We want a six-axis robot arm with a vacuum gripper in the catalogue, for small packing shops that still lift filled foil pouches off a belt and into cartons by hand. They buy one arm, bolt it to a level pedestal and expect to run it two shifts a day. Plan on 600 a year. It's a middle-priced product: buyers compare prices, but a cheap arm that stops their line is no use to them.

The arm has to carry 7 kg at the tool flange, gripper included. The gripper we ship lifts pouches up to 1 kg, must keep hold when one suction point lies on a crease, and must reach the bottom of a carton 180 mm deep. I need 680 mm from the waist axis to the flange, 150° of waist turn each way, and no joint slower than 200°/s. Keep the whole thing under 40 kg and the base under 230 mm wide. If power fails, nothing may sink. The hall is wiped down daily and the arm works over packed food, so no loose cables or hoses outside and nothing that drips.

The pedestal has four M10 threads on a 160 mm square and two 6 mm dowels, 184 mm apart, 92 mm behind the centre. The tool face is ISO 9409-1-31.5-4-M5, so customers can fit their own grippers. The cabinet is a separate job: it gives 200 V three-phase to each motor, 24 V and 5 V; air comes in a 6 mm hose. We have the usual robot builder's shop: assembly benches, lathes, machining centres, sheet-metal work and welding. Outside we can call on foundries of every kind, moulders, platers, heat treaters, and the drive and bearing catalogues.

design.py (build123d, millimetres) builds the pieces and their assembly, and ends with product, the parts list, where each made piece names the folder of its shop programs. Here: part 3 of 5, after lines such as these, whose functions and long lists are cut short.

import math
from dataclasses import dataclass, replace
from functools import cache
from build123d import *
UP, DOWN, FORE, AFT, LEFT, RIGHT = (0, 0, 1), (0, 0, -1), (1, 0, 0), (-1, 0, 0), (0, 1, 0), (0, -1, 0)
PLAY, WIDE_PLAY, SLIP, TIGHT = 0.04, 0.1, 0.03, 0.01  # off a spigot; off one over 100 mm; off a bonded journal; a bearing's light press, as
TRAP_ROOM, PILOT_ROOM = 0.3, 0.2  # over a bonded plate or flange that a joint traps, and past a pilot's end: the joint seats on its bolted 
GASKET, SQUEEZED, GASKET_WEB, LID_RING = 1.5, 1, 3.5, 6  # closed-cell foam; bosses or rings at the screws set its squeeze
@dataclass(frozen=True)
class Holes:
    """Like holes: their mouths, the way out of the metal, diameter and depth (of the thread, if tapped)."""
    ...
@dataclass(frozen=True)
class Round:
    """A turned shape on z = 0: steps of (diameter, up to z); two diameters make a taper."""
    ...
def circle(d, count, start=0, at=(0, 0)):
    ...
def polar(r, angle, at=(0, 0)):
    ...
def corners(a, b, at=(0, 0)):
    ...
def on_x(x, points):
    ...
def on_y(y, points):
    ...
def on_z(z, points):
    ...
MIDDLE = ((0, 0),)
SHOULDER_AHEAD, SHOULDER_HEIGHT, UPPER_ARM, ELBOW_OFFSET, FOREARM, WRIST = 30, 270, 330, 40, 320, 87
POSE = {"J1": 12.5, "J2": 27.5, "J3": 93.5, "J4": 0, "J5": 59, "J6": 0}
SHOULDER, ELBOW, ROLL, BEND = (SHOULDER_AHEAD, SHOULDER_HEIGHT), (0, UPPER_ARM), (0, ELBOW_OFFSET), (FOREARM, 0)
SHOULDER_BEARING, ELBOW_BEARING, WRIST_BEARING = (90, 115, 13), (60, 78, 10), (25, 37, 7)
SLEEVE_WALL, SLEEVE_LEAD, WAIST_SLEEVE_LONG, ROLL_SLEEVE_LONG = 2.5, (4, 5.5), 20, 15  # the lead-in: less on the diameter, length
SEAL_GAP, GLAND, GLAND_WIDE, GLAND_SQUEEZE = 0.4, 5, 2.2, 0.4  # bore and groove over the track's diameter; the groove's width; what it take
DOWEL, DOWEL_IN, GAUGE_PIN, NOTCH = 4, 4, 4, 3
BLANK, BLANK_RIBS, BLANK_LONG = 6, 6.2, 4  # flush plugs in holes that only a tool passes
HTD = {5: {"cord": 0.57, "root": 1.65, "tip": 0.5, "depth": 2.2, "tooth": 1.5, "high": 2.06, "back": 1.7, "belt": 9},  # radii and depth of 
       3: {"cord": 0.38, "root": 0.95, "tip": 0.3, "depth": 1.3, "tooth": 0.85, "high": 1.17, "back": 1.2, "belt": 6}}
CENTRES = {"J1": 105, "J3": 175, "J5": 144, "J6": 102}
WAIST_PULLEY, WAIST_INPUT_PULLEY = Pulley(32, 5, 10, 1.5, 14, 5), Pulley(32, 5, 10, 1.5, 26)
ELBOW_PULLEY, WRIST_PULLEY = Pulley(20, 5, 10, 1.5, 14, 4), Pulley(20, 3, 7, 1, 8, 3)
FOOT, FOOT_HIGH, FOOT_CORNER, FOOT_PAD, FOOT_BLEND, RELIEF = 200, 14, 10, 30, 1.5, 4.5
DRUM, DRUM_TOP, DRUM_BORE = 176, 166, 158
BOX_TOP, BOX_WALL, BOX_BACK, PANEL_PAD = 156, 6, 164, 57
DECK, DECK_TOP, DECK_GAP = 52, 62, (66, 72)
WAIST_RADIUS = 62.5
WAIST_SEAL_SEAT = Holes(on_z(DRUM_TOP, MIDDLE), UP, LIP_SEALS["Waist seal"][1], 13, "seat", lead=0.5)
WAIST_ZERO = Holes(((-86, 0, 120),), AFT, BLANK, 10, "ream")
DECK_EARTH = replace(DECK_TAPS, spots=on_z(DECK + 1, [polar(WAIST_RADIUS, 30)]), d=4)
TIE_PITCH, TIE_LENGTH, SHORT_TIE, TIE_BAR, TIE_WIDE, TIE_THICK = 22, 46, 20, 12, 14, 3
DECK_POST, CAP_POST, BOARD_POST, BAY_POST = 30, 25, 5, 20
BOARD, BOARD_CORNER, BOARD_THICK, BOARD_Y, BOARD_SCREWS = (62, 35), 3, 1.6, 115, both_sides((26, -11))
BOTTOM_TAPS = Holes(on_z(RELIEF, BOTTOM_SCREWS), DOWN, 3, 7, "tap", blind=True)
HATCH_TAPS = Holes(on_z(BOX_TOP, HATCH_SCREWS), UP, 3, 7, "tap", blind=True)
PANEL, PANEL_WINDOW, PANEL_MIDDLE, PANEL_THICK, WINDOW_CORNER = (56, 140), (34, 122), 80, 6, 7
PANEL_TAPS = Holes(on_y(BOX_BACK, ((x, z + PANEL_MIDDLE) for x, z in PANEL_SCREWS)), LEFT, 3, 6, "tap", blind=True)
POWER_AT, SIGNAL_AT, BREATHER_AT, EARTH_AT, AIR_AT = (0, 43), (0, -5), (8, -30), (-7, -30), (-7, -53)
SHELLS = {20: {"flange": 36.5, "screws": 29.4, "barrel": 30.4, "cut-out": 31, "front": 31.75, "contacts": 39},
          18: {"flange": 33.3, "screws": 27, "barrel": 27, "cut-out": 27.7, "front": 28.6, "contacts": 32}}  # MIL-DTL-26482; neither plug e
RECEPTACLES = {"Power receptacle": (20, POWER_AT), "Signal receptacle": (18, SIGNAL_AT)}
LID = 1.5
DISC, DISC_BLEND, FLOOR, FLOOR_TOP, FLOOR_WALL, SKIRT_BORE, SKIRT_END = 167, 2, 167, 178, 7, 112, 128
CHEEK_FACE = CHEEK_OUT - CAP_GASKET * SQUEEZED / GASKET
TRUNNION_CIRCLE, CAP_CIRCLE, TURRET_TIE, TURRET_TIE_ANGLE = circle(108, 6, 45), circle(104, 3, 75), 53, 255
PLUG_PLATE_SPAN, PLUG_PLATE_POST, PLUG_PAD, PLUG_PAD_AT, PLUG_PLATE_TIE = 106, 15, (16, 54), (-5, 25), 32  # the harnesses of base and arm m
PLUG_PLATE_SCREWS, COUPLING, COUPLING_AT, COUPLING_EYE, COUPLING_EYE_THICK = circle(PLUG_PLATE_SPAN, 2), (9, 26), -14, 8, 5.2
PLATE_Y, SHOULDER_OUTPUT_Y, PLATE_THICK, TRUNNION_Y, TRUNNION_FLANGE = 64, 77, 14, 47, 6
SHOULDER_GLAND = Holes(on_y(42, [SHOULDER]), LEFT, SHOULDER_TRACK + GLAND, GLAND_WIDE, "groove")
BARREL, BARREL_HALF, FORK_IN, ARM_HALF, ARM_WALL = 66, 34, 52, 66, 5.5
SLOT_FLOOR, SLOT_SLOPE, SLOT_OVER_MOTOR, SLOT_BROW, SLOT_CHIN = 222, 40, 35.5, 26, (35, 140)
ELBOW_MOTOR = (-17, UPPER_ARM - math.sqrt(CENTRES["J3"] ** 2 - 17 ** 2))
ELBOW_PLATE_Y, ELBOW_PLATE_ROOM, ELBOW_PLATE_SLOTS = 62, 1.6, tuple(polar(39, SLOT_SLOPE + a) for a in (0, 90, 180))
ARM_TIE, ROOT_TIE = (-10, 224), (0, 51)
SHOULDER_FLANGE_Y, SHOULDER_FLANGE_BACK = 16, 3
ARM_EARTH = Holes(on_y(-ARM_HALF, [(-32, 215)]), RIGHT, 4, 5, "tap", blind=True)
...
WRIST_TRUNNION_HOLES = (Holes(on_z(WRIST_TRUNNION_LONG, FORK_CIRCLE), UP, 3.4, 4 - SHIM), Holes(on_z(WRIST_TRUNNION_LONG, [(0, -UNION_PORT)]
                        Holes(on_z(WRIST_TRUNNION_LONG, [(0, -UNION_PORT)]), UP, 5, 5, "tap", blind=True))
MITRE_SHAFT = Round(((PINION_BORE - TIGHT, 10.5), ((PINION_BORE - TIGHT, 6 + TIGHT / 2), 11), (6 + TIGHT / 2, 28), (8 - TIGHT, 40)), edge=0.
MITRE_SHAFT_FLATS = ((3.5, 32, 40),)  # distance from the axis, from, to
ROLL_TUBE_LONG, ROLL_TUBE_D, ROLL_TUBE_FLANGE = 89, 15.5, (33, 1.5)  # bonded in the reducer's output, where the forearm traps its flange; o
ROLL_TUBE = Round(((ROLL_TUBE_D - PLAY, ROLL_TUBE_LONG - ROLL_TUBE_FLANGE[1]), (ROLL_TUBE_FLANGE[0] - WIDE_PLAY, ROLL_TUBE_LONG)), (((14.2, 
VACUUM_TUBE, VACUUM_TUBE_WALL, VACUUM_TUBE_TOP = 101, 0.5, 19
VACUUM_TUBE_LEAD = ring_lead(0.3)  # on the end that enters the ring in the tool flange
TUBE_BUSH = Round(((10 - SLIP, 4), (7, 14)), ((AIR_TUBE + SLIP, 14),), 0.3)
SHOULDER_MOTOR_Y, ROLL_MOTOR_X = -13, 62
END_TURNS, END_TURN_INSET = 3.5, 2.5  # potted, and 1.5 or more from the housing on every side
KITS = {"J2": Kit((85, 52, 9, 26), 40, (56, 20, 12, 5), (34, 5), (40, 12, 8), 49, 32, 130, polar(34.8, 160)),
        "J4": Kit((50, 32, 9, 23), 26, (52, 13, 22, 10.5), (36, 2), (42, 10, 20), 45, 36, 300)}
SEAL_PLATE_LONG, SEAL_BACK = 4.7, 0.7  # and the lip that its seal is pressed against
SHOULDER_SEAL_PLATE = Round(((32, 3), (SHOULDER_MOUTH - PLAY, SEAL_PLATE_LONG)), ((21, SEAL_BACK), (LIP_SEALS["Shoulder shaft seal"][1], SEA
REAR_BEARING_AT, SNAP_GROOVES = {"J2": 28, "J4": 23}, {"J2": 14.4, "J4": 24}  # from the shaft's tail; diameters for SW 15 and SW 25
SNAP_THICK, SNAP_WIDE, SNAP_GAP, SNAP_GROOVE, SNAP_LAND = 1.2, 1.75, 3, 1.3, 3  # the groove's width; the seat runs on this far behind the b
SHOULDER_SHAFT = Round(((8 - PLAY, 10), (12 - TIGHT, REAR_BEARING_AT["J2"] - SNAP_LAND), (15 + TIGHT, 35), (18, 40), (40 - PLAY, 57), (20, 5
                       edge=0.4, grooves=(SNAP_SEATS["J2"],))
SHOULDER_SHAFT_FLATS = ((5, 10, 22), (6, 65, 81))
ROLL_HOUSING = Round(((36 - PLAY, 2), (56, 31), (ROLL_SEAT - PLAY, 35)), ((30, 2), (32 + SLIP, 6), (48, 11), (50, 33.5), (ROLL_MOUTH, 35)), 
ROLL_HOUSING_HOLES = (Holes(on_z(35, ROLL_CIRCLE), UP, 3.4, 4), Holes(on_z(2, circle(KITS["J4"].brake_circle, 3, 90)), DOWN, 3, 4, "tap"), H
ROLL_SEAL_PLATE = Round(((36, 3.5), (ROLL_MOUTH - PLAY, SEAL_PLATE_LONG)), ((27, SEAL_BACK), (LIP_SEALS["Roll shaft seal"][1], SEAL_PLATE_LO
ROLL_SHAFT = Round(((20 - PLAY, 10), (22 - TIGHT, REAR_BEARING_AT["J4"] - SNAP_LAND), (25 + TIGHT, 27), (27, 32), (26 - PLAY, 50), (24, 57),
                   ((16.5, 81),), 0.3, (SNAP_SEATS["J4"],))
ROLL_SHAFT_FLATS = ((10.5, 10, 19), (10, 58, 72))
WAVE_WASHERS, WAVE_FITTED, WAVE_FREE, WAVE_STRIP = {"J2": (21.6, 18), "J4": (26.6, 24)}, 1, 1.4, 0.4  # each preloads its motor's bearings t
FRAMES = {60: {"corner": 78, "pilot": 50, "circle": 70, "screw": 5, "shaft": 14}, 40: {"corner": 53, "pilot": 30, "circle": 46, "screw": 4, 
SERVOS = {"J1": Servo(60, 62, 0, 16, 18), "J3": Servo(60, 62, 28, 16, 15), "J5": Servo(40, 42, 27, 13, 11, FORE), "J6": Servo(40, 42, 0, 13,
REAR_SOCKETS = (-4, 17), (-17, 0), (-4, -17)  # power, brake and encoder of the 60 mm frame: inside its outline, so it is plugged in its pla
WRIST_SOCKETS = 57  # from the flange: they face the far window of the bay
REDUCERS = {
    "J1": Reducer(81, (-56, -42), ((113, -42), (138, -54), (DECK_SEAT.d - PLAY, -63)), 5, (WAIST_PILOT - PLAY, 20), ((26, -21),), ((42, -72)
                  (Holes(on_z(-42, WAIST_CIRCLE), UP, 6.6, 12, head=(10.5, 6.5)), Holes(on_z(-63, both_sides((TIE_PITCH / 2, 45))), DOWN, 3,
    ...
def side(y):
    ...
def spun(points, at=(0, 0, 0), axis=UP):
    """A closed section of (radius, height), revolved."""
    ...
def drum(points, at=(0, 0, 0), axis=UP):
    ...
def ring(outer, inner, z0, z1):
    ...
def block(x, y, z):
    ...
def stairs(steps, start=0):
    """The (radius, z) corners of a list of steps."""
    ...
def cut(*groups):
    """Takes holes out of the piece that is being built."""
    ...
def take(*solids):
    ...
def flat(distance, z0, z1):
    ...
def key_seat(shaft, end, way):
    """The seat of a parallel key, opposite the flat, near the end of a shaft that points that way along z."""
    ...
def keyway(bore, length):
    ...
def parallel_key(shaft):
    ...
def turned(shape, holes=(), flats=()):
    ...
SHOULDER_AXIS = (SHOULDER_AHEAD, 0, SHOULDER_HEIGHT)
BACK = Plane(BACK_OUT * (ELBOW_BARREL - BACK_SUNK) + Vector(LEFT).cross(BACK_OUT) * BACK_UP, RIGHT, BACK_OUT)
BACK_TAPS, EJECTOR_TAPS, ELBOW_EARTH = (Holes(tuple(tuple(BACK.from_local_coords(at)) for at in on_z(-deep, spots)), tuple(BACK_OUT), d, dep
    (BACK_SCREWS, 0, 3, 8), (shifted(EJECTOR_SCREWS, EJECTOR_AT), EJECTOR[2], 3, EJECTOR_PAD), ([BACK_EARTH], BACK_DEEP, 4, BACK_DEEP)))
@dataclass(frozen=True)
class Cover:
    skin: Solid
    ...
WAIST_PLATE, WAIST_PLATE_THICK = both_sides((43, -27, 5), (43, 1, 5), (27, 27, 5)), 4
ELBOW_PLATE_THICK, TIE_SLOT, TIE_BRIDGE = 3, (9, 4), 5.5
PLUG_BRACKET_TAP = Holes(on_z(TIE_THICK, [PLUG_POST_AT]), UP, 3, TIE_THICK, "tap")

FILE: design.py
def make_shoulder_seal_plate():
    return turned(SHOULDER_SEAL_PLATE)


def make_shoulder_shaft():
    return turned(SHOULDER_SHAFT, flats=SHOULDER_SHAFT_FLATS)


def make_elbow_trunnion():
    return turned(ELBOW_TRUNNION, ELBOW_TRUNNION_HOLES)


def make_roll_housing():
    return turned(ROLL_HOUSING, ROLL_HOUSING_HOLES)


def make_roll_seal_plate():
    return turned(ROLL_SEAL_PLATE)


def make_roll_shaft():
    return turned(ROLL_SHAFT, flats=ROLL_SHAFT_FLATS)


def make_roll_tube():
    return turned(ROLL_TUBE)


def make_wrist_trunnion():
    with BuildPart() as trunnion:
        add(turned(WRIST_TRUNNION, WRIST_TRUNNION_HOLES))
        take(ring(*UNION_RECESS))
    return trunnion.part


MITRE_KEY = key_seat(WRIST_PULLEY.bore, MITRE_SHAFT.outside[-1][1], 1)
PINION_KEY, WHEEL_KEY = key_seat(PINION_BORE, MITRE_SHAFT.outside[0][1], 1), key_seat(WHEEL_BORE, MITRE_BACK - TWIST_OUTPUT, 1)


def make_mitre_shaft():
    with BuildPart() as shaft:
        add(turned(MITRE_SHAFT, flats=MITRE_SHAFT_FLATS))
        take(MITRE_KEY * parallel_key(WRIST_PULLEY.bore), PINION_KEY * parallel_key(PINION_BORE))
    return shaft.part


def make_vacuum_tube():
    rise, long = VACUUM_TUBE_LEAD
    return turned(Round(((AIR_TUBE, VACUUM_TUBE - long), ((AIR_TUBE, AIR_TUBE - 2 * rise), VACUUM_TUBE)), ((AIR_TUBE - 2 * VACUUM_TUBE_WALL, VACUUM_TUBE),), 0))


def make_tube_bush():
    return turned(TUBE_BUSH)


def make_tool_flange():
    return turned(FLANGE, FLANGE_HOLES)


# Gripper

OFFSET_CORNERS = tuple((x + dx * OFFSET_CORNER, y * (OFFSET_WIDE / 2 - dy * OFFSET_CORNER)) for x, dx, y, dy in (
    (OFFSET_PLATE[1], -1, -1, 0), (OFFSET_PLATE[1], 0, -1, 1), (OFFSET_PLATE[1], 0, 1, 1), (OFFSET_PLATE[1], -1, 1, 0),
    (OFFSET_PLATE[0], 1, 1, 0), (OFFSET_PLATE[0], 0, 1, 1), (OFFSET_PLATE[0], 0, -1, 1), (OFFSET_PLATE[0], 1, -1, 0)))


def strip_plan(play=0):
    with BuildSketch() as plan:
        SlotCenterPoint((ROD_AT / 2, 0), (0, 0), STRIP - play)
        with Locations((ROD_AT, 0)):
            Circle((STRIP_EYE - play) / 2)
    return plan.face()


def make_offset_plate():
    under = Plane.XY.offset(-OFFSET_THICK)
    with BuildPart() as plate:
        with BuildSketch(under):
            Polygon(*OFFSET_CORNERS, align=None)
        extrude(amount=OFFSET_THICK)
        add(drum(((OFFSET_SPIGOT[0] / 2, 0), (OFFSET_SPIGOT[0] / 2, OFFSET_SPIGOT[1] - 0.4), (OFFSET_SPIGOT[0] / 2 - 0.4, OFFSET_SPIGOT[1]))))
        extrude(under * strip_plan(), STRIP_THICK, mode=Mode.SUBTRACT)
        with BuildSketch(under):
            SlotCenterPoint((ROD_AT / 2, 0), (0, 0), CHANNEL)
        extrude(amount=CHANNEL_DEEP, mode=Mode.SUBTRACT)
        cut(*OFFSET_HOLES, OFFSET_DOWEL)
    return plate.part


def make_channel_strip():
    with BuildPart() as strip:
        extrude(strip_plan(0.3), STRIP_THICK)
        with Locations((ROD_AT, 0)):
            Hole(ROD_D / 2 + 0.2)
    return strip.part


def make_rod():
    return turned(ROD, [ROD_PORT])


def make_rod_plug():
    return turned(ROD_PLUG)


TOMMY = {shape: Holes(((-shape.outside[0][0] / 2, 0, high),), AFT, d, 4, blind=True) for shape, high, d in ((RING_NUT, 3, 3), (COLLAR, 1.9, 2))}  # for a hook spanner


def make_ring_nut():
    return turned(RING_NUT, [TOMMY[RING_NUT]])


def make_collar():
    return turned(COLLAR, [TOMMY[COLLAR]])


def make_cup_plate():
    with BuildPart() as plate:
        with BuildSketch():
            RectangleRounded(*CUP_PLATE, CUP_PLATE_CORNER)
        extrude(amount=CUP_PLATE_THICK)
        with BuildSketch():
            RectangleRounded(BLOCK, BLOCK, BLOCK_CORNER)
        extrude(amount=CUP_PLATE_TOP)
        cut(*CUP_PLATE_HOLES, *GALLERIES, *GALLERY_TAPS, Holes(on_z(CUP_PLATE_TOP, MIDDLE), UP, ROD_D, ROD_SOCKET))
    return plate.part


def make_stem():
    return turned(STEM)


def make_banjo_screw():
    with BuildPart() as banjo:
        add(turned(BANJO, [BANJO_PORT]))
        with PolarLocations(0, 2):
            take(flat(SPANNER / 2, BANJO_FLATS, 30))
    return banjo.part


def make_cup_nipple():
    with BuildPart() as nipple:
        add(turned(NIPPLE))
        with PolarLocations(0, 6):
            take(flat(SPANNER / 2, 0, 20))
    return nipple.part


# Bought parts

HEADS = {"ISO4762": {2.5: (4.5, 2.5, 2), 3: (5.5, 3, 2.5), 4: (7, 4, 3), 5: (8.5, 5, 4), 6: (10, 6, 5), 8: (13, 8, 6)},
         "ISO7380": {3: (5.7, 1.65, 2), 4: (7.6, 2.2, 2.5), 5: (9.5, 2.75, 3), 6: (10.5, 3.3, 4)},
         "ISO4026": {3: (3, 0, 1.5), 4: (4, 0, 2), 5: (5, 0, 2.5), 8: (8, 0, 4)}}  # diameter, height, key


@cache
def screw(name):
    standard, size = name.split(" M")
    d, length = map(float, size.split("x"))
    head, high, key = HEADS[standard][d]
    crown = {"ISO4762": ((0.5, 0), (0.5, 0.9), (0.45, 1)), "ISO7380": ((0.5, 0), (0.5, 0.15), (0.45, 0.4), (0.25, 1)), "ISO4026": ()}[standard]
    with BuildPart() as piece:
        add(drum(((0.38 * d, -length), (d / 2, 0.12 * d - length), (d / 2, 0), *((r * head, z * high) for r, z in crown))))
        with BuildSketch(Plane.XY.offset(high)):
            RegularPolygon(key / 2, 6, major_radius=False)
        extrude(amount=-(0.55 * high or 1.5), mode=Mode.SUBTRACT)
    return piece.part


def spacer(d, length, stud=6):
    """A hexagon spacer on z = 0, tapped from the top with a stud below, or right through."""
    with BuildPart() as piece:
        with BuildSketch():
            RegularPolygon(HEADS["ISO4762"][d][0] / 2, 6, major_radius=False)
        extrude(amount=length)
        if stud:
            add(ring(d, 0, -stud, 0))
        take(ring(d, 0, length - 9 if stud else 0, length))
    return piece.part


def bearing(bore, outside, width, outer):
    """One ring of a ball bearing on z = 0; balls and seals go with the outer."""
    split = bore + 0.32 * (outside - bore)
    ball = 0.13 * (outside - bore)
    with BuildPart() as piece:
        add(turned(Round(((outside, width),), ((split + 0.1, width),), 0.3) if outer else Round(((split, width),), ((bore, width),), 0.3)))
        with Locations((0, 0, width / 2)):
            Torus((bore + outside) / 4, ball if outer else ball + 0.02, mode=Mode.ADD if outer else Mode.SUBTRACT)
    return piece.part


def wave_washer(outer, inner, waves=3, stations=12):
    """At its free height, about z = 0."""
    rise = (WAVE_FREE - WAVE_STRIP) / 2
    strip = corners((outer - inner) / 4, WAVE_STRIP / 2, ((outer + inner) / 4, 0))
    sections = [Wire.make_polygon([(*polar(r, 360 * k / stations / waves), z + rise * math.cos(math.tau * k / stations)) for r, z in strip]) for k in range(stations + 1)]
    with BuildPart() as piece:
        with PolarLocations(0, waves):
            add(Solid.make_loft(sections))
    return piece.part


def snap_ring(groove):
    """As it sits in its groove, on z = 0."""
    with BuildPart() as piece:
        with BuildSketch():
            Circle(groove / 2 + SNAP_WIDE)
            Circle(groove / 2, mode=Mode.SUBTRACT)
            Rectangle(groove, SNAP_GAP, align=(Align.MIN, Align.CENTER), mode=Mode.SUBTRACT)
        extrude(amount=SNAP_THICK)
    return piece.part


def o_ring(bore, cord):
    with BuildPart() as piece:
        Torus((bore + cord) / 2, cord / 2)
    return piece.part


def lip_seal(shaft, outside, width):
    a, b = shaft / 2, outside / 2
    with BuildPart() as seal:
        add(spun(((a + 1, 0), (b, 0), (b, width), (b - 1.2, width), (b - 1.2, 1.2), (a + 2, 1.2), (a + 1.2, width - 1), (a, width - 1), (a, width - 2))))
    return seal.part


def rotary_seal(track):
    """A PTFE ring and the O-ring that presses it on, drawn as one"""
    a, b = track / 2, (track + GLAND) / 2 + GLAND_SQUEEZE
    with BuildPart() as seal:
        add(spun(((a, -0.4), (a + 0.3, -0.1), (b, -0.1), (b, 0.1 - GLAND_WIDE), (a + 0.3, 0.1 - GLAND_WIDE), (a, 0.4 - GLAND_WIDE))))
    return seal.part


def suction_cup():
    with BuildPart() as cup:
        add(spun(CUP))
    return cup.part


def belt(pulley, centres):
    """A toothed belt from a pulley at the origin to its twin on x, without the fillets at its teeth's roots"""
    size, r = HTD[pulley.pitch], pulley.d / 2
    quarter, places = pulley.teeth * pulley.pitch / 4, []
    for k in range(round((centres + 2 * quarter) / pulley.pitch)):
        run = (k + 0.5) * pulley.pitch
        straight = min(max(run - quarter, 0), centres)
        x, y = polar(r - size["high"] + size["tooth"], 180 - 90 * (run - straight) / quarter, (straight, 0))
        places += [(x, y), (x, -y)]
    with BuildPart() as piece:
        with BuildSketch():
            SlotCenterPoint((centres / 2, 0), (0, 0), 2 * (r + size["back"]))
            SlotCenterPoint((centres / 2, 0), (0, 0), 2 * r, mode=Mode.SUBTRACT)
            with Locations(*places):
                Circle(size["tooth"])
        extrude(amount=size["belt"] / 2, both=True)
    return piece.part


def mitre_gear(bore):
    """A straight mitre gear with its apex at the origin and its hub up z."""
    m, r = MITRE_MODULE, MITRE_MODULE * MITRE_TEETH / 2
    toe, slant = 1 - MITRE_FACE / (r * math.sqrt(2)), math.sqrt(0.5)
    flank = ((-1.5, 1.0), (-0.6, 0.9), (0, 0.73), (0.5, 0.54), (1, 0.3))  # height over the pitch cone and half thickness, in modules
    heel = [Vector(r + h * m * slant, s * t * m, r - h * m * slant) for s in (1, -1) for h, t in flank[::s]]
    root = (r - 1.25 * m * slant, r + 1.25 * m * slant)
    with BuildPart() as gear:
        add(spun(((bore / 2, root[1] * toe), (root[0] * toe, root[1] * toe), root, (root[0] - 0.7, root[1] + 0.7), (MITRE_HUB / 2, root[1] + 0.7), (MITRE_HUB / 2, MITRE_BACK - 0.5),
                  (bore / 2 + 1, MITRE_BACK - 0.5), (bore / 2 + 1, MITRE_BACK), (bore / 2, MITRE_BACK))))
        with PolarLocations(0, MITRE_TEETH):
            add(Solid.make_loft([Wire.make_polygon([p * f for p in heel]) for f in (toe + 0.005, 0.995)], True))
        take(keyway(bore, MITRE_BACK))
    return gear.part


def rollers(unit, grown=0):
    """The track of the crossed rollers."""
    r, z, half = unit.output[0] / 2 + 0.25, -(unit.proud + unit.output[1]) / 2, unit.spline / 25 + grown
    return spun(((r - half, z), (r, z - half), (r + half, z), (r, z + half)))


def output_bearing(unit):
    with BuildPart() as piece:
        add(rollers(unit))
    return piece.part


def circular_spline(unit):
    mouth, mesh, end, thick = unit.output[0] / 2 + 0.5, unit.spline / 2, unit.case[-1][1], unit.output[1]
    rear = ((mesh + 0.1, unit.teeth[0] - 1), (unit.shaft[0][0] / 2 + 0.03, unit.teeth[0] - 1), (unit.shaft[0][0] / 2 + 0.03, end)) if unit.shaft else ((mesh + 0.1, end),)
    inside = ((mouth, -unit.proud), (mouth, -thick), (mesh + 1.6, -thick), (mesh + 1.6, unit.teeth[1]), (mesh + 0.1, unit.teeth[1]), *rear)
    with BuildPart() as piece:
        add(spun((*stairs(unit.case, -unit.proud), *inside[::-1])))
        take(rollers(unit))
        cut(*unit.case_holes)
    return piece.part


def flexspline(unit):
    (d, thick), mesh = unit.output, unit.spline / 2
    with BuildPart() as piece:
        add(drum(((d / 2 - 0.3, 0), (d / 2, -0.3), (d / 2, 0.5 - thick), (mesh - 4, 0.5 - thick), (mesh - 4, -thick - 0.3), (mesh, -thick - 0.3), (mesh, unit.teeth[0]), (mesh - 0.7, unit.teeth[0]), (mesh - 0.7, -thick - 1))))
        take(rollers(unit, 0.04))
        if unit.spigot:
            r, high = unit.spigot[0] / 2, unit.spigot[1]
            add(drum(((r, 0), (r, high - 0.4), (r - 0.4, high))))
        if unit.centre:
            take(drum(stairs(unit.centre)))
        cut(*unit.output_holes)
    return piece.part


def keyed_bore(d, distance, z0, z1):
    return ring(d, 0, z0, z1).cut(flat(distance + 0.01, z0, z1))


def wave_generator(unit):
    low, high = unit.teeth
    with BuildPart() as piece:
        add(drum(stairs(((unit.spline - 1.5, low), *unit.shaft), high)))
        if not unit.shaft:
            take(keyed_bore(unit.bore, *unit.flat))
        elif unit.flat:
            take(flat(*unit.flat))
        if unit.shaft and unit.bore:
            take(ring(unit.bore, 0, -100, 0))
        elif unit.shaft:
            shaft = round(unit.shaft[-1][0])
            take(key_seat(shaft, unit.shaft[-1][1], -1) * parallel_key(shaft))
        if unit is REDUCERS["J6"]:
            take(WHEEL_KEY * parallel_key(WHEEL_BORE))
        cut(*unit.shaft_holes)
    return piece.part


POWER_PLUG, BRAKE_PLUG, ENCODER_PLUG, VALVE_PLUG = "Micro-Fit 2x2", "JST GH 2", "JST GH 7", "JST GH 5"  # all latch; the first is rated 600 V, and never shares with 24 V
PLUGS = {POWER_PLUG: (6.9, 6.9, 6), BRAKE_PLUG: (3.8, 4.2, 3), ENCODER_PLUG: (10, 4.2, 3), VALVE_PLUG: (7.5, 4.2, 3)}  # along the row, across, deep


def shroud(plug, mouth, length, wall=1):
    wide, high, _ = PLUGS[plug]
    return mouth.location * block((-wide / 2 - wall, wide / 2 + wall), (-high / 2 - wall, high / 2 + wall), (-length, 0))


def socket(plug, mouth, length=0):
    """Adds a shrouded header to the piece that is being built."""
    deep = PLUGS[plug][2]
    add(shroud(plug, mouth, max(length, deep + 1)))
    take(shroud(plug, mouth, deep, 0.1))


def servo_sockets(servo):
    """Plug, mouth and length of each socket, by the part that carries it."""
    top, rear = servo.frame / 2, -servo.stator - servo.brake
    if servo.frame == 60:
        power, brake, encoder = (Plane((*at, rear - servo.encoder - 1), FORE, DOWN) for at in REAR_SOCKETS)
    else:
        power, brake = Plane((-11, top + 4.3, -WRIST_SOCKETS), FORE, DOWN), Plane((9, top + 2.7, 2 - WRIST_SOCKETS), FORE, DOWN)
        encoder = Plane((0, 0.42 * servo.frame + 2.5, rear - 6.2), Vector(LEFT).cross(Vector(servo.outlet)), servo.outlet)
    return {"stator": (POWER_PLUG, power, 5 - servo.stator - power.origin.Z), "encoder": (ENCODER_PLUG, encoder, 0)} | (
        {"brake": (BRAKE_PLUG, brake, max(4, 5 + rear - brake.origin.Z))} if servo.brake else {})


def servo_taps(servo):
    size = FRAMES[servo.frame]
    return Holes(on_z(0, circle(size["circle"], 4, 45)), UP, size["screw"], 9, "tap")


def servo_stator(servo):
    size = FRAMES[servo.frame]
    with BuildPart() as piece:
        with BuildSketch():
            Rectangle(servo.frame, servo.frame)
            Circle(size["corner"] / 2, mode=Mode.INTERSECT)
        extrude(amount=-servo.stator)
        add(ring(size["pilot"], 0, 0, 2))
        take(ring(servo.frame / 2 + 1, 0, 7 - servo.stator, -9), ring(size["shaft"] + 0.05, 0, -servo.stator, 2))
        cut(servo_taps(servo))
        socket(*servo_sockets(servo)["stator"])
    return piece.part


def servo_rotor(servo):
    shaft = FRAMES[servo.frame]["shaft"]
    with BuildPart() as piece:
        add([ring(shaft - TIGHT, 0, -servo.stator - servo.brake - 4, servo.shaft), ring(servo.frame / 2, 0, 8 - servo.stator, -10)])
        take(flat(shaft / 2 - 0.5, 3, servo.shaft), key_seat(shaft, servo.shaft, 1) * parallel_key(shaft))
    return piece.part


def servo_brake(servo):
    with BuildPart() as piece:
        with BuildSketch(Plane.XY.offset(-servo.stator)):
            RectangleRounded(servo.frame - 0.4, servo.frame - 0.4, servo.frame / 4)
            Circle(FRAMES[servo.frame]["shaft"] / 2 + 0.5, mode=Mode.SUBTRACT)
        extrude(amount=-servo.brake)
        take(shroud(*servo_sockets(servo)["stator"]))
        socket(*servo_sockets(servo)["brake"])
    return piece.part


def servo_encoder(servo):
    top = -servo.stator - servo.brake
    with BuildPart() as piece:
        add(ring(0.84 * servo.frame, 0, top - servo.encoder, top))
        chamfer(piece.edges().sort_by(Axis.Z)[0], 2)
        take(ring(servo.frame / 3, 0, top - 6, top), *(shroud(*passing) for part, passing in servo_sockets(servo).items() if part != "encoder"))
        socket(*servo_sockets(servo)["encoder"])
    return piece.part


def kit_sockets(kit):
    """Plug and mouth of each socket, by the part that carries it."""
    rear, r = -kit.brake[1], kit.encoder[0] / 2
    return {"brake": (BRAKE_PLUG, Plane((*polar(r + 3.5, kit.brake_socket), rear - 3.5), (*polar(1, kit.brake_socket + 90), 0), DOWN)),
            "encoder": (ENCODER_PLUG, Plane((0, r + 1.5, rear - kit.encoder[1] / 2), FORE, LEFT))} | (
        {"stator": (POWER_PLUG, Plane((*kit.socket, rear), (*kit.socket, 0), DOWN))} if kit.socket else {})


def kit_stator(kit):
    outside, bore, z0, z1 = kit.stator
    with BuildPart() as piece:
        add([ring(outside - PLAY, bore, z0, z1), ring(outside - 2 * END_TURN_INSET, bore + 1, z0 - END_TURNS, z1 + END_TURNS)])
        if kit.socket:
            socket(*kit_sockets(kit)["stator"], kit.brake[1] + z0)
    return piece.part


def kit_rotor(kit):
    with BuildPart() as piece:
        add(ring(kit.stator[1] - 1.4, kit.magnets, *kit.stator[2:]))
    return piece.part


def brake_holes(kit):
    length = kit.brake[1]
    return Holes(on_z(-length, circle(kit.brake_circle, 3, 90)), DOWN, 3.4, length, head=(6, length - 8)), Holes(on_z(-length, circle(kit.encoder_circle, 2)), DOWN, 2.5, 4, "tap")


def encoder_holes(kit):
    return Holes(on_z(-kit.brake[1] - kit.encoder[1], circle(kit.encoder_circle, 2)), DOWN, 2.9, kit.encoder[1], head=(5, kit.encoder[1] - 6.6))


def kit_brake(kit):
    d, length, shaft, _ = kit.brake
    with BuildPart() as piece:
        add(ring(d, shaft + 7, -length, 0))
        take(ring(kit.boss[0], 0, -kit.boss[1] - 0.2, 0), ring(d - 14, 0, 4.8 - length, 7.2 - length))
        cut(*brake_holes(kit))
        socket(*kit_sockets(kit)["brake"])
    return piece.part


def kit_brake_disc(kit):
    d, length, shaft, distance = kit.brake
    with BuildPart() as piece:
        add([ring(d - 15, 0, 5 - length, 7 - length), ring(shaft + 6, 0, 1 - length, 8 - length)])
        take(keyed_bore(shaft, distance, -length, 0))
    return piece.part


def kit_encoder(kit):
    (d, length, shaft), top = kit.encoder, -kit.brake[1]
    with BuildPart() as piece:
        add(ring(d, shaft + 1, top - length, top))
        chamfer(piece.edges().group_by(Axis.Z)[0].sort_by(SortBy.LENGTH)[-1], 2.5)
        take(ring(kit.encoder_circle - 7, 0, top - length + 1.5, top))
        cut(encoder_holes(kit))
        socket(*kit_sockets(kit)["encoder"])
    return piece.part


def kit_code_disc(kit):
    shaft, top = kit.encoder[2], -kit.brake[1]
    with BuildPart() as piece:
        add([ring(shaft + 5, shaft, top - 7, top - 1), ring(kit.encoder_circle - 9, shaft, top - 7, top - 6)])
    return piece.part


RECEPTACLE_BACK = PANEL_THICK + 2


def contacts(shell):
    """The contacts of insert 20-39 or 18-32, on an even grid"""
    grid = sorted(((3.3 * (i + j % 2 / 2), 2.86 * j) for i in range(-4, 5) for j in range(-4, 5)), key=lambda p: (round(math.hypot(*p), 1), abs(p[0])))
    return sorted(grid[:SHELLS[shell]["contacts"]], key=lambda p: (p[1], p[0]))


def receptacle(shell):
    """A square-flanged bayonet receptacle on z = 0, with its pins in front."""
    size = SHELLS[shell]
    with BuildPart() as piece:
        with BuildSketch():
            RectangleRounded(size["flange"], size["flange"], 3)
            with GridLocations(size["screws"], size["screws"], 2, 2):
                Circle(1.6, mode=Mode.SUBTRACT)
        extrude(amount=2.5)
        add([ring(size["barrel"], 0, -RECEPTACLE_BACK, 0), ring(size["front"], size["front"] - 4, 2.5, 16)])
        with Locations(*on_z(2.5, contacts(shell))):
            Cylinder(0.5, 8, align=(Align.CENTER, Align.CENTER, Align.MIN))
    return piece.part


AIR_INLET_BACK = 14


def air_inlet():
    """The hose inside the base turns freely in its tail."""
    with BuildPart() as piece:
        with BuildSketch():
            RegularPolygon(6, 6, major_radius=False)
        extrude(amount=6)
        add([ring(8, 0, -PANEL_THICK, 0), ring(6.5, 0, -AIR_INLET_BACK, -PANEL_THICK), ring(10, 0, 6, 14)])
        take(ring(AIR_WAY, 0, -AIR_INLET_BACK, 14), ring(6, 0, 4, 14))
    return piece.part


def breather():
    """Evens the pressure as the sealed arm warms and cools."""
    with BuildPart() as piece:
        with BuildSketch():
            RegularPolygon(5, 6, major_radius=False)
        extrude(amount=4)
        add(ring(6, 4, -6, 0))
    return piece.part


HOSE_HIGH, HOSE_ELBOW, HOSE_SWIVEL, FITTING_THREAD = 6.5, (6, 8), (9, 17), 4  # diameter and length of their barrels


def hose_fitting(d, length):
    """An M5 elbow on z = 0; the hose leaves along -x."""
    with BuildPart() as piece:
        add([ring(5, 0, -FITTING_THREAD, 0), ring(8, 0, 0, HOSE_HIGH + 3), drum(((2.5, 0), (2.5, 4.5), (d / 2, 4.5), (d / 2, length)), (0, 0, HOSE_HIGH), AFT)])
        take(ring(AIR_WAY + 0.2, 0, -FITTING_THREAD, HOSE_HIGH + 1.5), drum(((AIR_WAY / 2, 0), (AIR_WAY / 2, length)), (0, 0, HOSE_HIGH), AFT))
    return piece.part


def hose_coupling():
    """A straight push-in union that lies along x on z = 0, with an eye for a screw."""
    d, length = COUPLING
    with BuildPart() as piece:
        with BuildSketch():
            SlotCenterPoint((0, -COUPLING_EYE / 2), (0, 0), 7)
            with Locations((0, -COUPLING_EYE)):
                Circle(1.6, mode=Mode.SUBTRACT)
        extrude(amount=COUPLING_EYE_THICK)
        with Locations(Plane((0, 0, d / 2), z_dir=FORE)):
            Cylinder(d / 2 - 0.2, length)
            Cylinder(AIR_WAY / 2, length, mode=Mode.SUBTRACT)
    return piece.part


EJECTOR_SOCKET = VALVE_PLUG, Plane((EJECTOR[0] / 2, 11, 10), LEFT, FORE)
EJECTOR_THREADS = Holes(on_x(EJECTOR[0] / 2, ((y, EJECTOR_PORT_HIGH) for y in EJECTOR_PORTS)), FORE, 5, 5, "tap")
EJECTOR_HOLES = Holes(on_z(EJECTOR[2], EJECTOR_SCREWS), UP, 3.2, EJECTOR[2], head=(6, 3.2))


def ejector():
    """Valves, nozzle, filter, switch and silencer in one body on z = 0."""
    wide, long, thick = EJECTOR
    with BuildPart() as piece:
        with BuildSketch():
            RectangleRounded(wide, long, 3)
        extrude(amount=thick)
        take(drum([(1.5, y) for y in (EJECTOR_PORTS[0], EJECTOR_PORTS[1] + 2)], (0, 0, EJECTOR_PORT_HIGH), LEFT), Pos(*EXHAUST_AT) * ring(EXHAUST, 0, EJECTOR_PORT_HIGH - 2, thick))
        cut(EJECTOR_THREADS, replace(EJECTOR_THREADS, d=AIR_WAY, depth=wide / 2), EJECTOR_HOLES)
        socket(*EJECTOR_SOCKET)
    return piece.part


# Where everything sits

def along(at, axis, x=FORE):
    return Plane(at, x, axis).location


def heading(angle):
    return math.cos(math.radians(angle)), 0, math.sin(math.radians(angle))


def bearing_of(to, origin):
    return math.degrees(math.atan2(to[1] - origin[1], to[0] - origin[0]))


def seats(frame, holes, lift=0):
    """The places of screws that bear lift above the mouths of holes."""
    return [frame * Plane(Vector(spot) + Vector(holes.out) * lift, z_dir=holes.out).location for spot in holes.spots]


def on(body, *places):
    return [(body, place) for place in places]


BASE = Location()
TURRET = Rot(0, 0, POSE["J1"] - 90)
ARM = TURRET * Pos(SHOULDER_AXIS) * Rot(0, POSE["J2"], 0)
HOUSING = ARM * Pos(0, 0, UPPER_ARM) * Rot(0, POSE["J3"] - 90, 0)
FORK = HOUSING * Pos(0, *ROLL) * Rot(POSE["J4"], 0, 0)
KNUCKLE = FORK * Pos(FOREARM, 0, 0) * Rot(0, POSE["J5"] - 90, 0)
HAND = KNUCKLE * Pos(0, 0, -WRIST) * Rot(0, 0, POSE["J6"])
GRIPPER = HAND * Pos(ROD_AT, 0, 0) * Rot(0, 0, GRIPPER_TURN)
CUP_PLATE_AT = GRIPPER * Pos(0, 0, BLOCK_TOP - CUP_PLATE_TOP)

TOWARD = {"J3": heading(bearing_of(ELBOW_MOTOR, ELBOW)), "J5": heading(bearing_of(BEND_MOTOR, BEND)), "J6": heading(bearing_of(TWIST_MOTOR, BEND))}
MITRE_MESH = 90 - POSE["J5"] - bearing_of(TWIST_MOTOR, BEND) + 180 / MITRE_TEETH
CASE = {"J1": Pos(0, 0, WAIST_OUTPUT), "J2": ARM * along((0, SHOULDER_OUTPUT_Y, 0), LEFT), "J3": ARM * along((0, ELBOW_OUTPUT_Y, UPPER_ARM), RIGHT),
        "J4": HOUSING * along((ROLL_OUTPUT, *ROLL), FORE, DOWN), "J5": FORK * along((FOREARM, -BEND_OUTPUT_Y, 0), LEFT), "J6": KNUCKLE * along((0, 0, -TWIST_OUTPUT), DOWN)}
OUTPUT = {"J1": TURRET * CASE["J1"], "J2": TURRET * along((SHOULDER_AHEAD, SHOULDER_OUTPUT_Y, SHOULDER_HEIGHT), LEFT), "J3": HOUSING * along((0, ELBOW_OUTPUT_Y, 0), RIGHT),
          "J4": FORK * along((ROLL_OUTPUT, 0, 0), FORE, LEFT), "J5": KNUCKLE * along((0, -BEND_OUTPUT_Y, 0), LEFT), "J6": HAND * along((0, 0, WRIST - TWIST_OUTPUT), DOWN)}
INPUT = CASE | {"J3": ARM * along((0, ELBOW_OUTPUT_Y, UPPER_ARM), RIGHT, TOWARD["J3"]), "J5": FORK * along((FOREARM, -BEND_OUTPUT_Y, 0), LEFT, TOWARD["J5"]),
                "J6": KNUCKLE * Rot(0, 0, MITRE_MESH) * along((0, 0, -TWIST_OUTPUT), DOWN)}
MOTOR = {"J1": along((0, CENTRES["J1"], DECK), DOWN, LEFT), "J2": ARM * along((0, SHOULDER_MOTOR_Y, 0), LEFT),
         "J3": ARM * along(*on_y(ELBOW_PLATE_Y, [ELBOW_MOTOR]), LEFT, heading(SLOT_SLOPE)), "J4": HOUSING * along((ROLL_MOTOR_X, *ROLL), FORE, DOWN),
         "J5": FORK * along(*on_y(-FORE_HALF, [BEND_MOTOR]), RIGHT), "J6": FORK * along(*on_y(FORE_HALF, [TWIST_MOTOR]), LEFT, AFT)}
ENCODER = {"J2": MOTOR["J2"], "J4": MOTOR["J4"] * Rot(0, 0, 180)}

MOTOR_HOUSING = {j: MOTOR[j] * Pos(0, 0, -KITS[j].boss[1]) for j in KITS}
ROTOR_SHAFT = {"J2": MOTOR["J2"] * Pos(0, 0, -31), "J4": MOTOR["J4"] * Pos(0, 0, -23)}
SEAL_PLATE = {j: CASE[j] * Pos(0, 0, REDUCERS[j].case[-1][1] - TRAP_ROOM - SEAL_PLATE_LONG) for j in KITS}

# A belt's place is the middle of its driven pulley, with x toward the motor and z along the motor's shaft.
PULLEY = {"J1": WAIST_PULLEY, "J3": ELBOW_PULLEY, "J5": WRIST_PULLEY, "J6": WRIST_PULLEY}
WAIST_BELT_Z, ELBOW_BELT_Y, WRIST_BELT_Y = 39, 71.5, 42.5
BELT = {"J1": along((0, 0, WAIST_BELT_Z), DOWN, LEFT), "J3": ARM * along((0, ELBOW_BELT_Y, UPPER_ARM), LEFT, TOWARD["J3"]),
        "J5": FORK * along((FOREARM, -WRIST_BELT_Y, 0), RIGHT, TOWARD["J5"]), "J6": FORK * along((FOREARM, WRIST_BELT_Y, 0), LEFT, TOWARD["J6"])}
DRIVER = {j: BELT[j] * Pos(CENTRES[j], 0, -p.flange - p.width / 2) for j, p in PULLEY.items()}
DRIVEN = {j: BELT[j] * along((0, 0, p.flange + p.width / 2), DOWN) for j, p in PULLEY.items()}
SERVO_ROTOR = {j: Location(MOTOR[j].position, BELT[j].orientation) for j in BELT}

HUB_AT = TURRET * Pos(0, 0, WAIST_OUTPUT - HUB_FACE)
CRADLE_AT = along((0, 0, WAIST_OUTPUT + REDUCERS["J1"].case[0][1] + LINER), UP, RIGHT)
BUFFERS_AT = [CRADLE_AT * Rot(0, 0, s * (STOP_SPAN + (k + 0.5) * BUFFER_PITCH)) * Pos(BUFFER_AT, 0) for s in (1, -1) for k in range(BUFFERS)]
WAIST_TUBE_AT = TURRET * Pos(0, 0, SKIRT_END - WAIST_TUBE_LONG)
FLOOR_PLUG_AT = TURRET * Pos(0, 0, FLOOR_TOP - FLOOR_PLUG.outside[0][1])
PANEL_AT = along((0, BOX_BACK + SQUEEZED, PANEL_MIDDLE), LEFT, AFT)
HATCH_AT = Pos(0, 0, BOX_TOP + SQUEEZED)
BOARD_AT = HATCH_AT * along((0, BOARD_Y, -BOARD_POST), DOWN, AFT)
SHOULDER_TRUNNION_AT = TURRET * along((SHOULDER_AHEAD, SHOULDER_BEARING[2] - BARREL_HALF, SHOULDER_HEIGHT), RIGHT)
ELBOW_TRUNNION_AT = ARM * along((0, ELBOW_BEARING[2] - HALF, UPPER_ARM), RIGHT)
WRIST_TRUNNION_AT = FORK * along((FOREARM, WRIST_TRUNNION_Y, 0), LEFT)
PINION_AT = FORK * along((FOREARM, 0, 0), LEFT, TOWARD["J6"])
MITRE_SHAFT_AT = PINION_AT * Pos(0, 0, 7)
WHEEL_AT = INPUT["J6"] * Pos(0, 0, -TWIST_OUTPUT)
BRACKET_AT = HOUSING * side(WEB_Y).location
EJECTOR_ON = HOUSING * BACK.location * Pos(*EJECTOR_AT, -EJECTOR[2])
SUPPLY_AT, SWIVEL_AT = (EJECTOR_ON * along(spot, FORE, (0, *polar(1, angle))) for spot, angle in zip(EJECTOR_THREADS.spots, (0, 90 + BACK_LEAN)))
PLUG_PLATE_AT = SHOULDER_TRUNNION_AT * Pos(0, 0, TRUNNION_LONG + PLUG_PLATE_POST)
COUPLING_ON = PLUG_PLATE_AT * Pos(PLUG_PAD_AT[0], COUPLING_AT, TIE_THICK)
BAY_POST_AT = MOTOR["J5"] * Pos(0, MOTOR_DROP + BAY_POST_HIGH, -BAY_POST)
TIE_BAR_AT = BAY_POST_AT * along((0, 0, 0), DOWN)
HOSE_ELBOW_AT = FORK * along((FOREARM, FORE_HALF, UNION_PORT), LEFT)
CAPS = [TURRET * Pos(SHOULDER_AXIS) * turn for turn in (Rot(0, 0, 0), Rot(0, 30, 0) * Rot(0, 0, 180))]
FORK_COVERS = [FORK, FORK * Rot(180, 0, 0)]
TIES = (on("base", CASE["J1"] * along((0, 45, REDUCERS["J1"].case[-1][1] - DECK_POST), DOWN, AFT))
        + on("turret", SHOULDER_TRUNNION_AT * Rot(0, 0, TURRET_TIE_ANGLE - 90) * Pos(0, TURRET_TIE, SHOULDER_TRUNNION.outside[-1][1]))
        + on("upper arm", ARM * along(*on_y(SHOULDER_FLANGE_BACK, [ROOT_TIE]), RIGHT), ARM * along(*on_y(-ARM_HALF, [ARM_TIE]), RIGHT, AFT)))
LOCK_WASHER, LUG = 0.8, 0.8
EARTHS = {  # each link that holds a motor has an earth screw of its own; the wire leaves along x
    "panel": ("base", PANEL_AT * along((*EARTH_AT, 0), DOWN)),
    **{body: (body, frame * along(holes.spots[0], holes.out, leaves)) for body, frame, holes, leaves in (
        ("base", BASE, DECK_EARTH, (*polar(1, 120), 0)), ("turret", SHOULDER_TRUNNION_AT, SHOULDER_TRUNNION_HOLES[-1], (*polar(1, 150), 0)),
        ("upper arm", ARM, ARM_EARTH, DOWN), ("elbow", HOUSING, ELBOW_EARTH, LEFT),
        ("forearm", FORK, FORE_EARTH, AFT))}}
LINKS = ("base", "turret", "upper arm", "elbow", "forearm", "wrist", "hand")
CASE_ON = {"J1": "base", "J2": "upper arm", "J3": "upper arm", "J4": "elbow", "J5": "forearm", "J6": "wrist"}
OUTPUT_ON = {"J1": "turret", "J2": "turret", "J3": "elbow", "J4": "forearm", "J5": "wrist", "J6": "hand"}
MOTOR_ON = CASE_ON | {"J6": "forearm"}
SINK = Pos(0, 0, (SQUEEZED - GASKET) / 2)
KEY_AT = {**{f"{j} motor": SERVO_ROTOR[j] * key_seat(PULLEY[j].bore, servo.shaft, 1) for j, servo in SERVOS.items()},
          **{f"{j} input": INPUT[j] * key_seat(PULLEY[j].bore, REDUCERS[j].shaft[-1][1], -1) for j in ("J3", "J5")}, "J6 mitre": MITRE_SHAFT_AT * MITRE_KEY}

COPIES = {
    "Base": on("base", BASE), "Turret": on("turret", TURRET), "Upper arm": on("upper arm", ARM), "Elbow housing": on("elbow", HOUSING),
    "Forearm": on("forearm", FORK), "Wrist body": on("wrist", KNUCKLE),
    "Shoulder cover": on("turret", *CAPS), "Left arm cover": on("upper arm", ARM), "Right arm cover": on("upper arm", ARM), "Fork cover": on("forearm", *FORK_COVERS),
    "Bottom lid": on("base", along((0, 0, RELIEF - SQUEEZED), DOWN, AFT)), "Bottom gasket": on("base", along((0, 0, RELIEF), DOWN, AFT) * SINK),
    "Battery lid": on("base", HATCH_AT), "Battery gasket": on("base", Pos(0, 0, BOX_TOP) * SINK), "Battery board": on("base", BOARD_AT),
    "Connector panel": on("base", PANEL_AT), "Panel gasket": on("base", PANEL_AT * Pos(0, 0, -SQUEEZED) * SINK),
    "Elbow lid": on("elbow", HOUSING * BACK.offset(SQUEEZED).location), "Elbow gasket": on("elbow", HOUSING * BACK.location * SINK),
    "Shoulder gasket": on("turret", *(cap * along((0, CHEEK_FACE, 0), LEFT) for cap in CAPS)),
    "Arm gasket": on("upper arm", *(ARM * side(y).location for y in (ARM_HALF + GASKET, -ARM_HALF))),
    "Fork gasket": on("forearm", *(cover * along((0, FORE_HALF, 0), LEFT) for cover in FORK_COVERS)),
    "Stop liner": on("base", CRADLE_AT * Pos(0, 0, -LINER)), "Stop cradle": on("base", CRADLE_AT), "Waist stop": on("base", CRADLE_AT), "Stop buffer": on("base", *BUFFERS_AT),
    "Output dowel": [(OUTPUT_ON[j], *seats(OUTPUT[j], REDUCERS[j].output_holes[1], -DOWEL_IN)) for j in ("J1", "J2", "J3", "J4", "J5")],
    "Hub dowel": on("turret", *seats(HUB_AT, HUB_JIG_HOLES[0], -DOWEL_IN)),
    "Blanking plug": on("forearm", *seats(FORK, DRIVER_HOLES, -DRIVER_HOLES.depth)) + on("base", *seats(BASE, WAIST_ZERO, -BLANK_LONG)),
    "Large key": [(body, KEY_AT[body]) for body in ("J1 motor", "J3 motor", "J3 input")],
    "Small key": [(body, KEY_AT[body]) for body in ("J5 motor", "J5 input", "J6 motor", "J6 mitre")] + on("J6 mitre", MITRE_SHAFT_AT * PINION_KEY) + on("J6 input", INPUT["J6"] * WHEEL_KEY),
    "Floor ring": on("turret", FLOOR_PLUG_AT * Pos(0, 0, sum(FLOOR_GROOVE) / 2)), "Breather": on("base", PANEL_AT * Pos(*BREATHER_AT, PANEL_THICK)),
    "Lid ring": on("base", *seats(BASE, PANEL_TAPS), *seats(BASE, HATCH_TAPS), *seats(BASE, BOTTOM_TAPS)) + on("elbow", *seats(HOUSING, BACK_TAPS)),
    "Waist hub": on("turret", HUB_AT), "Waist tube": on("turret", WAIST_TUBE_AT), "Floor plug": on("turret", FLOOR_PLUG_AT),
    "Waist motor plate": on("base", Pos(0, CENTRES["J1"], DECK - WAIST_PLATE_THICK)), "Waist pulley": on("J1 motor", DRIVER["J1"]), "Waist input pulley": on("J1 input", DRIVEN["J1"]),
    "Shoulder plate": on("turret", OUTPUT["J2"] * Pos(0, 0, -PLATE_DISH)), "Shoulder trunnion": on("turret", SHOULDER_TRUNNION_AT),
    "Shoulder housing": on("upper arm", MOTOR_HOUSING["J2"]), "Shoulder shaft": on("J2 input", ROTOR_SHAFT["J2"]),
    "Elbow trunnion": on("upper arm", ELBOW_TRUNNION_AT), "Elbow motor plate": on("upper arm", ARM * along(*on_y(ELBOW_PLATE_Y + ELBOW_PLATE_THICK, [ELBOW_MOTOR]), RIGHT)),
    "Elbow pulley": on("J3 motor", DRIVER["J3"]) + on("J3 input", DRIVEN["J3"]),
    "Roll housing": on("elbow", MOTOR_HOUSING["J4"]), "Roll shaft": on("J4 input", ROTOR_SHAFT["J4"]), "Roll tube": on("forearm", OUTPUT["J4"] * Pos(0, 0, -ROLL_TUBE_LONG - TRAP_ROOM)),
    "Wrist motor plate": on("forearm", MOTOR["J5"], MOTOR["J6"]),
    "Wrist pulley": on("J5 motor", DRIVER["J5"]) + on("J5 input", DRIVEN["J5"]) + on("J6 motor", DRIVER["J6"]) + on("J6 mitre", DRIVEN["J6"]),
    "Wrist trunnion": on("forearm", WRIST_TRUNNION_AT), "Mitre shaft": on("J6 mitre", MITRE_SHAFT_AT),
    "Vacuum tube": on("wrist", KNUCKLE * along((0, 0, VACUUM_TUBE_TOP), DOWN)), "Tube bush": on("wrist", KNUCKLE * along((0, 0, VACUUM_TUBE_TOP), DOWN)),
    "Tie plate": [TIES[0], *TIES[2:]], "Short tie plate": [TIES[1]], "Tie bar": on("forearm", TIE_BAR_AT), "Harness bracket": on("elbow", BRACKET_AT),
    "Tool flange": on("hand", HAND), "Offset plate": on("hand", HAND), "Channel strip": on("hand", HAND * Pos(0, 0, -OFFSET_THICK)),
    "Rod": on("hand", GRIPPER * Pos(0, 0, ROD_END)), "Rod plug": on("hand", GRIPPER * Pos(0, 0, ROD_TOP - 5)), "Ring nut": on("hand", GRIPPER),
    "Collar": on("hand", GRIPPER * along((0, 0, -OFFSET_THICK), DOWN), GRIPPER * Pos(0, 0, BLOCK_TOP)), "Cup plate": on("hand", CUP_PLATE_AT),
    "Stem": on("hand", *(CUP_PLATE_AT * Pos(*at, -WASHER - STEM_LONG) for at in STEMS)),
    "Banjo screw": on("hand", *(CUP_PLATE_AT * Pos(*at, CUP_PLATE_THICK + WASHER - BANJO.outside[0][1]) for at in STEMS)),
    "Cup nipple": on("hand", *(CUP_PLATE_AT * Pos(*at, -WASHER - STEM_LONG - 10) for at in STEMS)),
    "Restrictor": on("hand", *(CUP_PLATE_AT * Pos(*at, NIPPLE.outside[-1][1] - RESTRICTOR_IN - WASHER - STEM_LONG - 10) for at in STEMS)),
    "Suction cup": on("hand", *(CUP_PLATE_AT * Pos(*at, -WASHER - STEM_LONG - 5) for at in STEMS)),
    "Sealing washer": on("hand", *(CUP_PLATE_AT * Pos(*at, z) for z in (CUP_PLATE_THICK, -WASHER) for at in STEMS)),
    "Flange dowel": on("hand", HAND * Pos(*TOOL_DOWEL[0], -3.5)),
    **{name: on("base", PANEL_AT * Pos(*at, PANEL_THICK)) for name, (_, at) in RECEPTACLES.items()}, "Air inlet": on("base", PANEL_AT * Pos(*AIR_AT, PANEL_THICK)),
    "Earth lock washer": list(EARTHS.values()), "Ejector": on("elbow", EJECTOR_ON), "Hose elbow": on("forearm", HOSE_ELBOW_AT) + on("elbow", SUPPLY_AT), "Hose swivel": on("elbow", SWIVEL_AT),
    "Plug bracket": on("elbow", BRACKET_AT), "Plug post": on("elbow", *seats(BRACKET_AT, PLUG_BRACKET_TAP)), "Hose coupling": on("turret", COUPLING_ON),
    "Plug plate": on("turret", PLUG_PLATE_AT), "Plug plate spacer": on("turret", *(PLUG_PLATE_AT * Pos(*at, -PLUG_PLATE_POST) for at in PLUG_PLATE_SCREWS)),
    "Mitre pinion": on("J6 mitre", PINION_AT), "Mitre wheel": on("J6 input", WHEEL_AT),
    "Pinion shim": on("forearm", FORK * along((FOREARM, FORK_FLANGE_Y, 0), LEFT)), "Wheel shim": on("wrist", KNUCKLE * along((0, 0, -WRIST_END), DOWN)),
    "Waist seal": on("base", Pos(0, 0, DRUM_TOP - WAIST_SEAL_SEAT.depth)), "Roll seal": on("elbow", CASE["J4"] * Pos(0, 0, SEAM - ROLL_OUTPUT - 9)),
    "Waist sleeve": on("turret", TURRET * Pos(0, 0, FLOOR - WAIST_SLEEVE_LONG)), "Roll sleeve": on("forearm", FORK * along((SEAM + SEAM_GAP - ROLL_SLEEVE_LONG, 0, 0), FORE, UP)),
    "Shoulder seal plate": on("upper arm", SEAL_PLATE["J2"]), "Shoulder shaft seal": on("upper arm", SEAL_PLATE["J2"] * Pos(0, 0, SEAL_BACK)),
    "Roll seal plate": on("elbow", SEAL_PLATE["J4"]), "Roll shaft seal": on("elbow", SEAL_PLATE["J4"] * Pos(0, 0, SEAL_BACK)),
    "Roll bore seal": on("forearm", OUTPUT["J4"] * along((0, 0, REDUCERS["J4"].centre[1][1]), DOWN)),
    "J2 seal ring": on("turret", *seats(TURRET, SHOULDER_GLAND)), "J3 seal ring": on("elbow", *seats(HOUSING, ELBOW_LEFT[3])), "J5 seal ring": on("wrist", *seats(KNUCKLE, WRIST_RIGHT[3])),
    "Inner union seal": on("wrist", KNUCKLE * along((0, UNION_RIM_Y, 0), RIGHT)),
    "Outer union seal": on("wrist", KNUCKLE * along((0, UNION_Y, 0), LEFT)),  # both lips point away from the vacuum
    "Tube ring": on("hand", HAND * Pos(0, 0, WRIST - TWIST_OUTPUT + 1)), "Flange ring": on("hand", HAND * Pos(0, 0, OFFSET_SPIGOT[1] + 0.6)),
    "Deck spacer": on("base", *seats(CASE["J1"], REDUCERS["J1"].case_holes[1])), "Cover spacer": on("turret", *seats(SHOULDER_TRUNNION_AT, SHOULDER_TRUNNION_HOLES[1])),
    "Bay post": on("forearm", BAY_POST_AT),
    "Board spacer": on("base", *(BOARD_AT * Pos(*at, -BOARD_POST) for at in BOARD_SCREWS)), "Board nut": on("base", *(BOARD_AT * Pos(*at, BOARD_THICK) for at in BOARD_SCREWS)),
}
for j, unit in REDUCERS.items():
    COPIES |= {f"{j} circular spline": on(CASE_ON[j], CASE[j]), f"{j} crossed rollers": on(CASE_ON[j], CASE[j]),
               f"{j} flexspline": on(OUTPUT_ON[j], OUTPUT[j]), f"{j} wave generator": on(f"{j} input", INPUT[j])}
for j, servo in SERVOS.items():
    COPIES |= {f"{j} {part}": on(MOTOR_ON[j], MOTOR[j]) for part in ("stator", "encoder", "brake")[:3 if servo.brake else 2]}
    COPIES |= {f"{j} rotor": on(f"{j} motor", SERVO_ROTOR[j]), f"{j} belt": on(MOTOR_ON[j], BELT[j])}
for j in KITS:
    COPIES |= {f"{j} stator": on(MOTOR_ON[j], MOTOR[j]), f"{j} brake": on(MOTOR_ON[j], MOTOR[j]), f"{j} encoder": on(MOTOR_ON[j], ENCODER[j])}
    COPIES |= {f"{j} {part}": on(f"{j} input", MOTOR[j]) for part in ("rotor", "brake disc", "code disc")}

# number, sizes, places, and the body and copy that carry the inner ring and the outer
BEARINGS = {
    "Shoulder bearing": ("6818-2RS", SHOULDER_BEARING, [SHOULDER_TRUNNION_AT], ("turret", "Shoulder trunnion-1"), ("upper arm", "Upper arm-1")),
    "Elbow bearing": ("6812-2RS", ELBOW_BEARING, [ELBOW_TRUNNION_AT], ("upper arm", "Elbow trunnion-1"), ("elbow", "Elbow housing-1")),
    "Wrist bearing": ("6805-2RS", WRIST_BEARING, [KNUCKLE * along((0, WRIST_BEARING_Y, 0), LEFT)], ("forearm", "Wrist trunnion-1"), ("wrist", "Wrist body-1")),
    "J2 rear bearing": ("6902-2RS", (15, 28, 7), [ROTOR_SHAFT["J2"] * Pos(0, 0, REAR_BEARING_AT["J2"])], ("J2 input", "Shoulder shaft-1"), ("upper arm", "Shoulder housing-1")),
    "J2 front bearing": ("608-2RS", (8, 22, 7), [ROTOR_SHAFT["J2"] * Pos(0, 0, 107)], ("J2 input", "Shoulder shaft-1"), ("turret", "J2 flexspline-1")),
    "J4 rear bearing": ("6705-2RS", (25, 32, 4), [ROTOR_SHAFT["J4"] * Pos(0, 0, REAR_BEARING_AT["J4"])], ("J4 input", "Roll shaft-1"), ("elbow", "Roll housing-1")),
    "J4 front bearing": ("6704-2RS", (20, 27, 4), [ROTOR_SHAFT["J4"] * Pos(0, 0, 72)], ("J4 input", "Roll shaft-1"), ("forearm", "J4 flexspline-1")),
    "Mitre bearing": ("686-2RS", (6, 13, 5), [WRIST_TRUNNION_AT * Pos(0, 0, z) for z in (7, 19)], ("J6 mitre", "Mitre shaft-1"), ("forearm", "Wrist trunnion-1"))}
# At least one ring of each bearing slips into place, with retaining compound or floating, so nothing is pressed through the balls
BONDED = ("Shoulder bearing inner", "Shoulder bearing outer", "Elbow bearing inner", "Wrist bearing inner", "J2 rear bearing outer", "J4 rear bearing outer", "Mitre bearing outer")
FLOATING = ("J2 front bearing outer", "J4 front bearing outer")
for j in WAVE_WASHERS:
    _, (*_, width), (place,), *_ = BEARINGS[f"{j} front bearing"]
    COPIES[f"{j} wave washer"] = on(OUTPUT_ON[j], place * Pos(0, 0, width + WAVE_FITTED / 2))
    COPIES[f"{j} snap ring"] = on(f"{j} input", ROTOR_SHAFT[j] * Pos(0, 0, REAR_BEARING_AT[j] - SNAP_THICK))
for name, (_, _, places, inner, outer) in BEARINGS.items():
    COPIES |= {f"{name} inner": on(inner[0], *places), f"{name} outer": on(outer[0], *places)}


def cover_seats(frame, rim, screws, seat=Cover.seat):
    return seats(frame, Holes(on_y(rim, screws), LEFT if rim > 0 else RIGHT, 0, 0), seat)


def set_screw(frame, pulley, length):
    return frame * along((pulley.bore / 2 - 0.5 + length, 0, pulley.flange + pulley.width / 2), FORE, UP)


ON_LID = SQUEEZED + LID
SCREWS = {
    "J1 case screw": ("ISO4762 M6x14", on("base", *(at for at in seats(CASE["J1"], REDUCERS["J1"].case_holes[0], -6.5) if at.position.Y < WAIST_RADIUS / 2))),
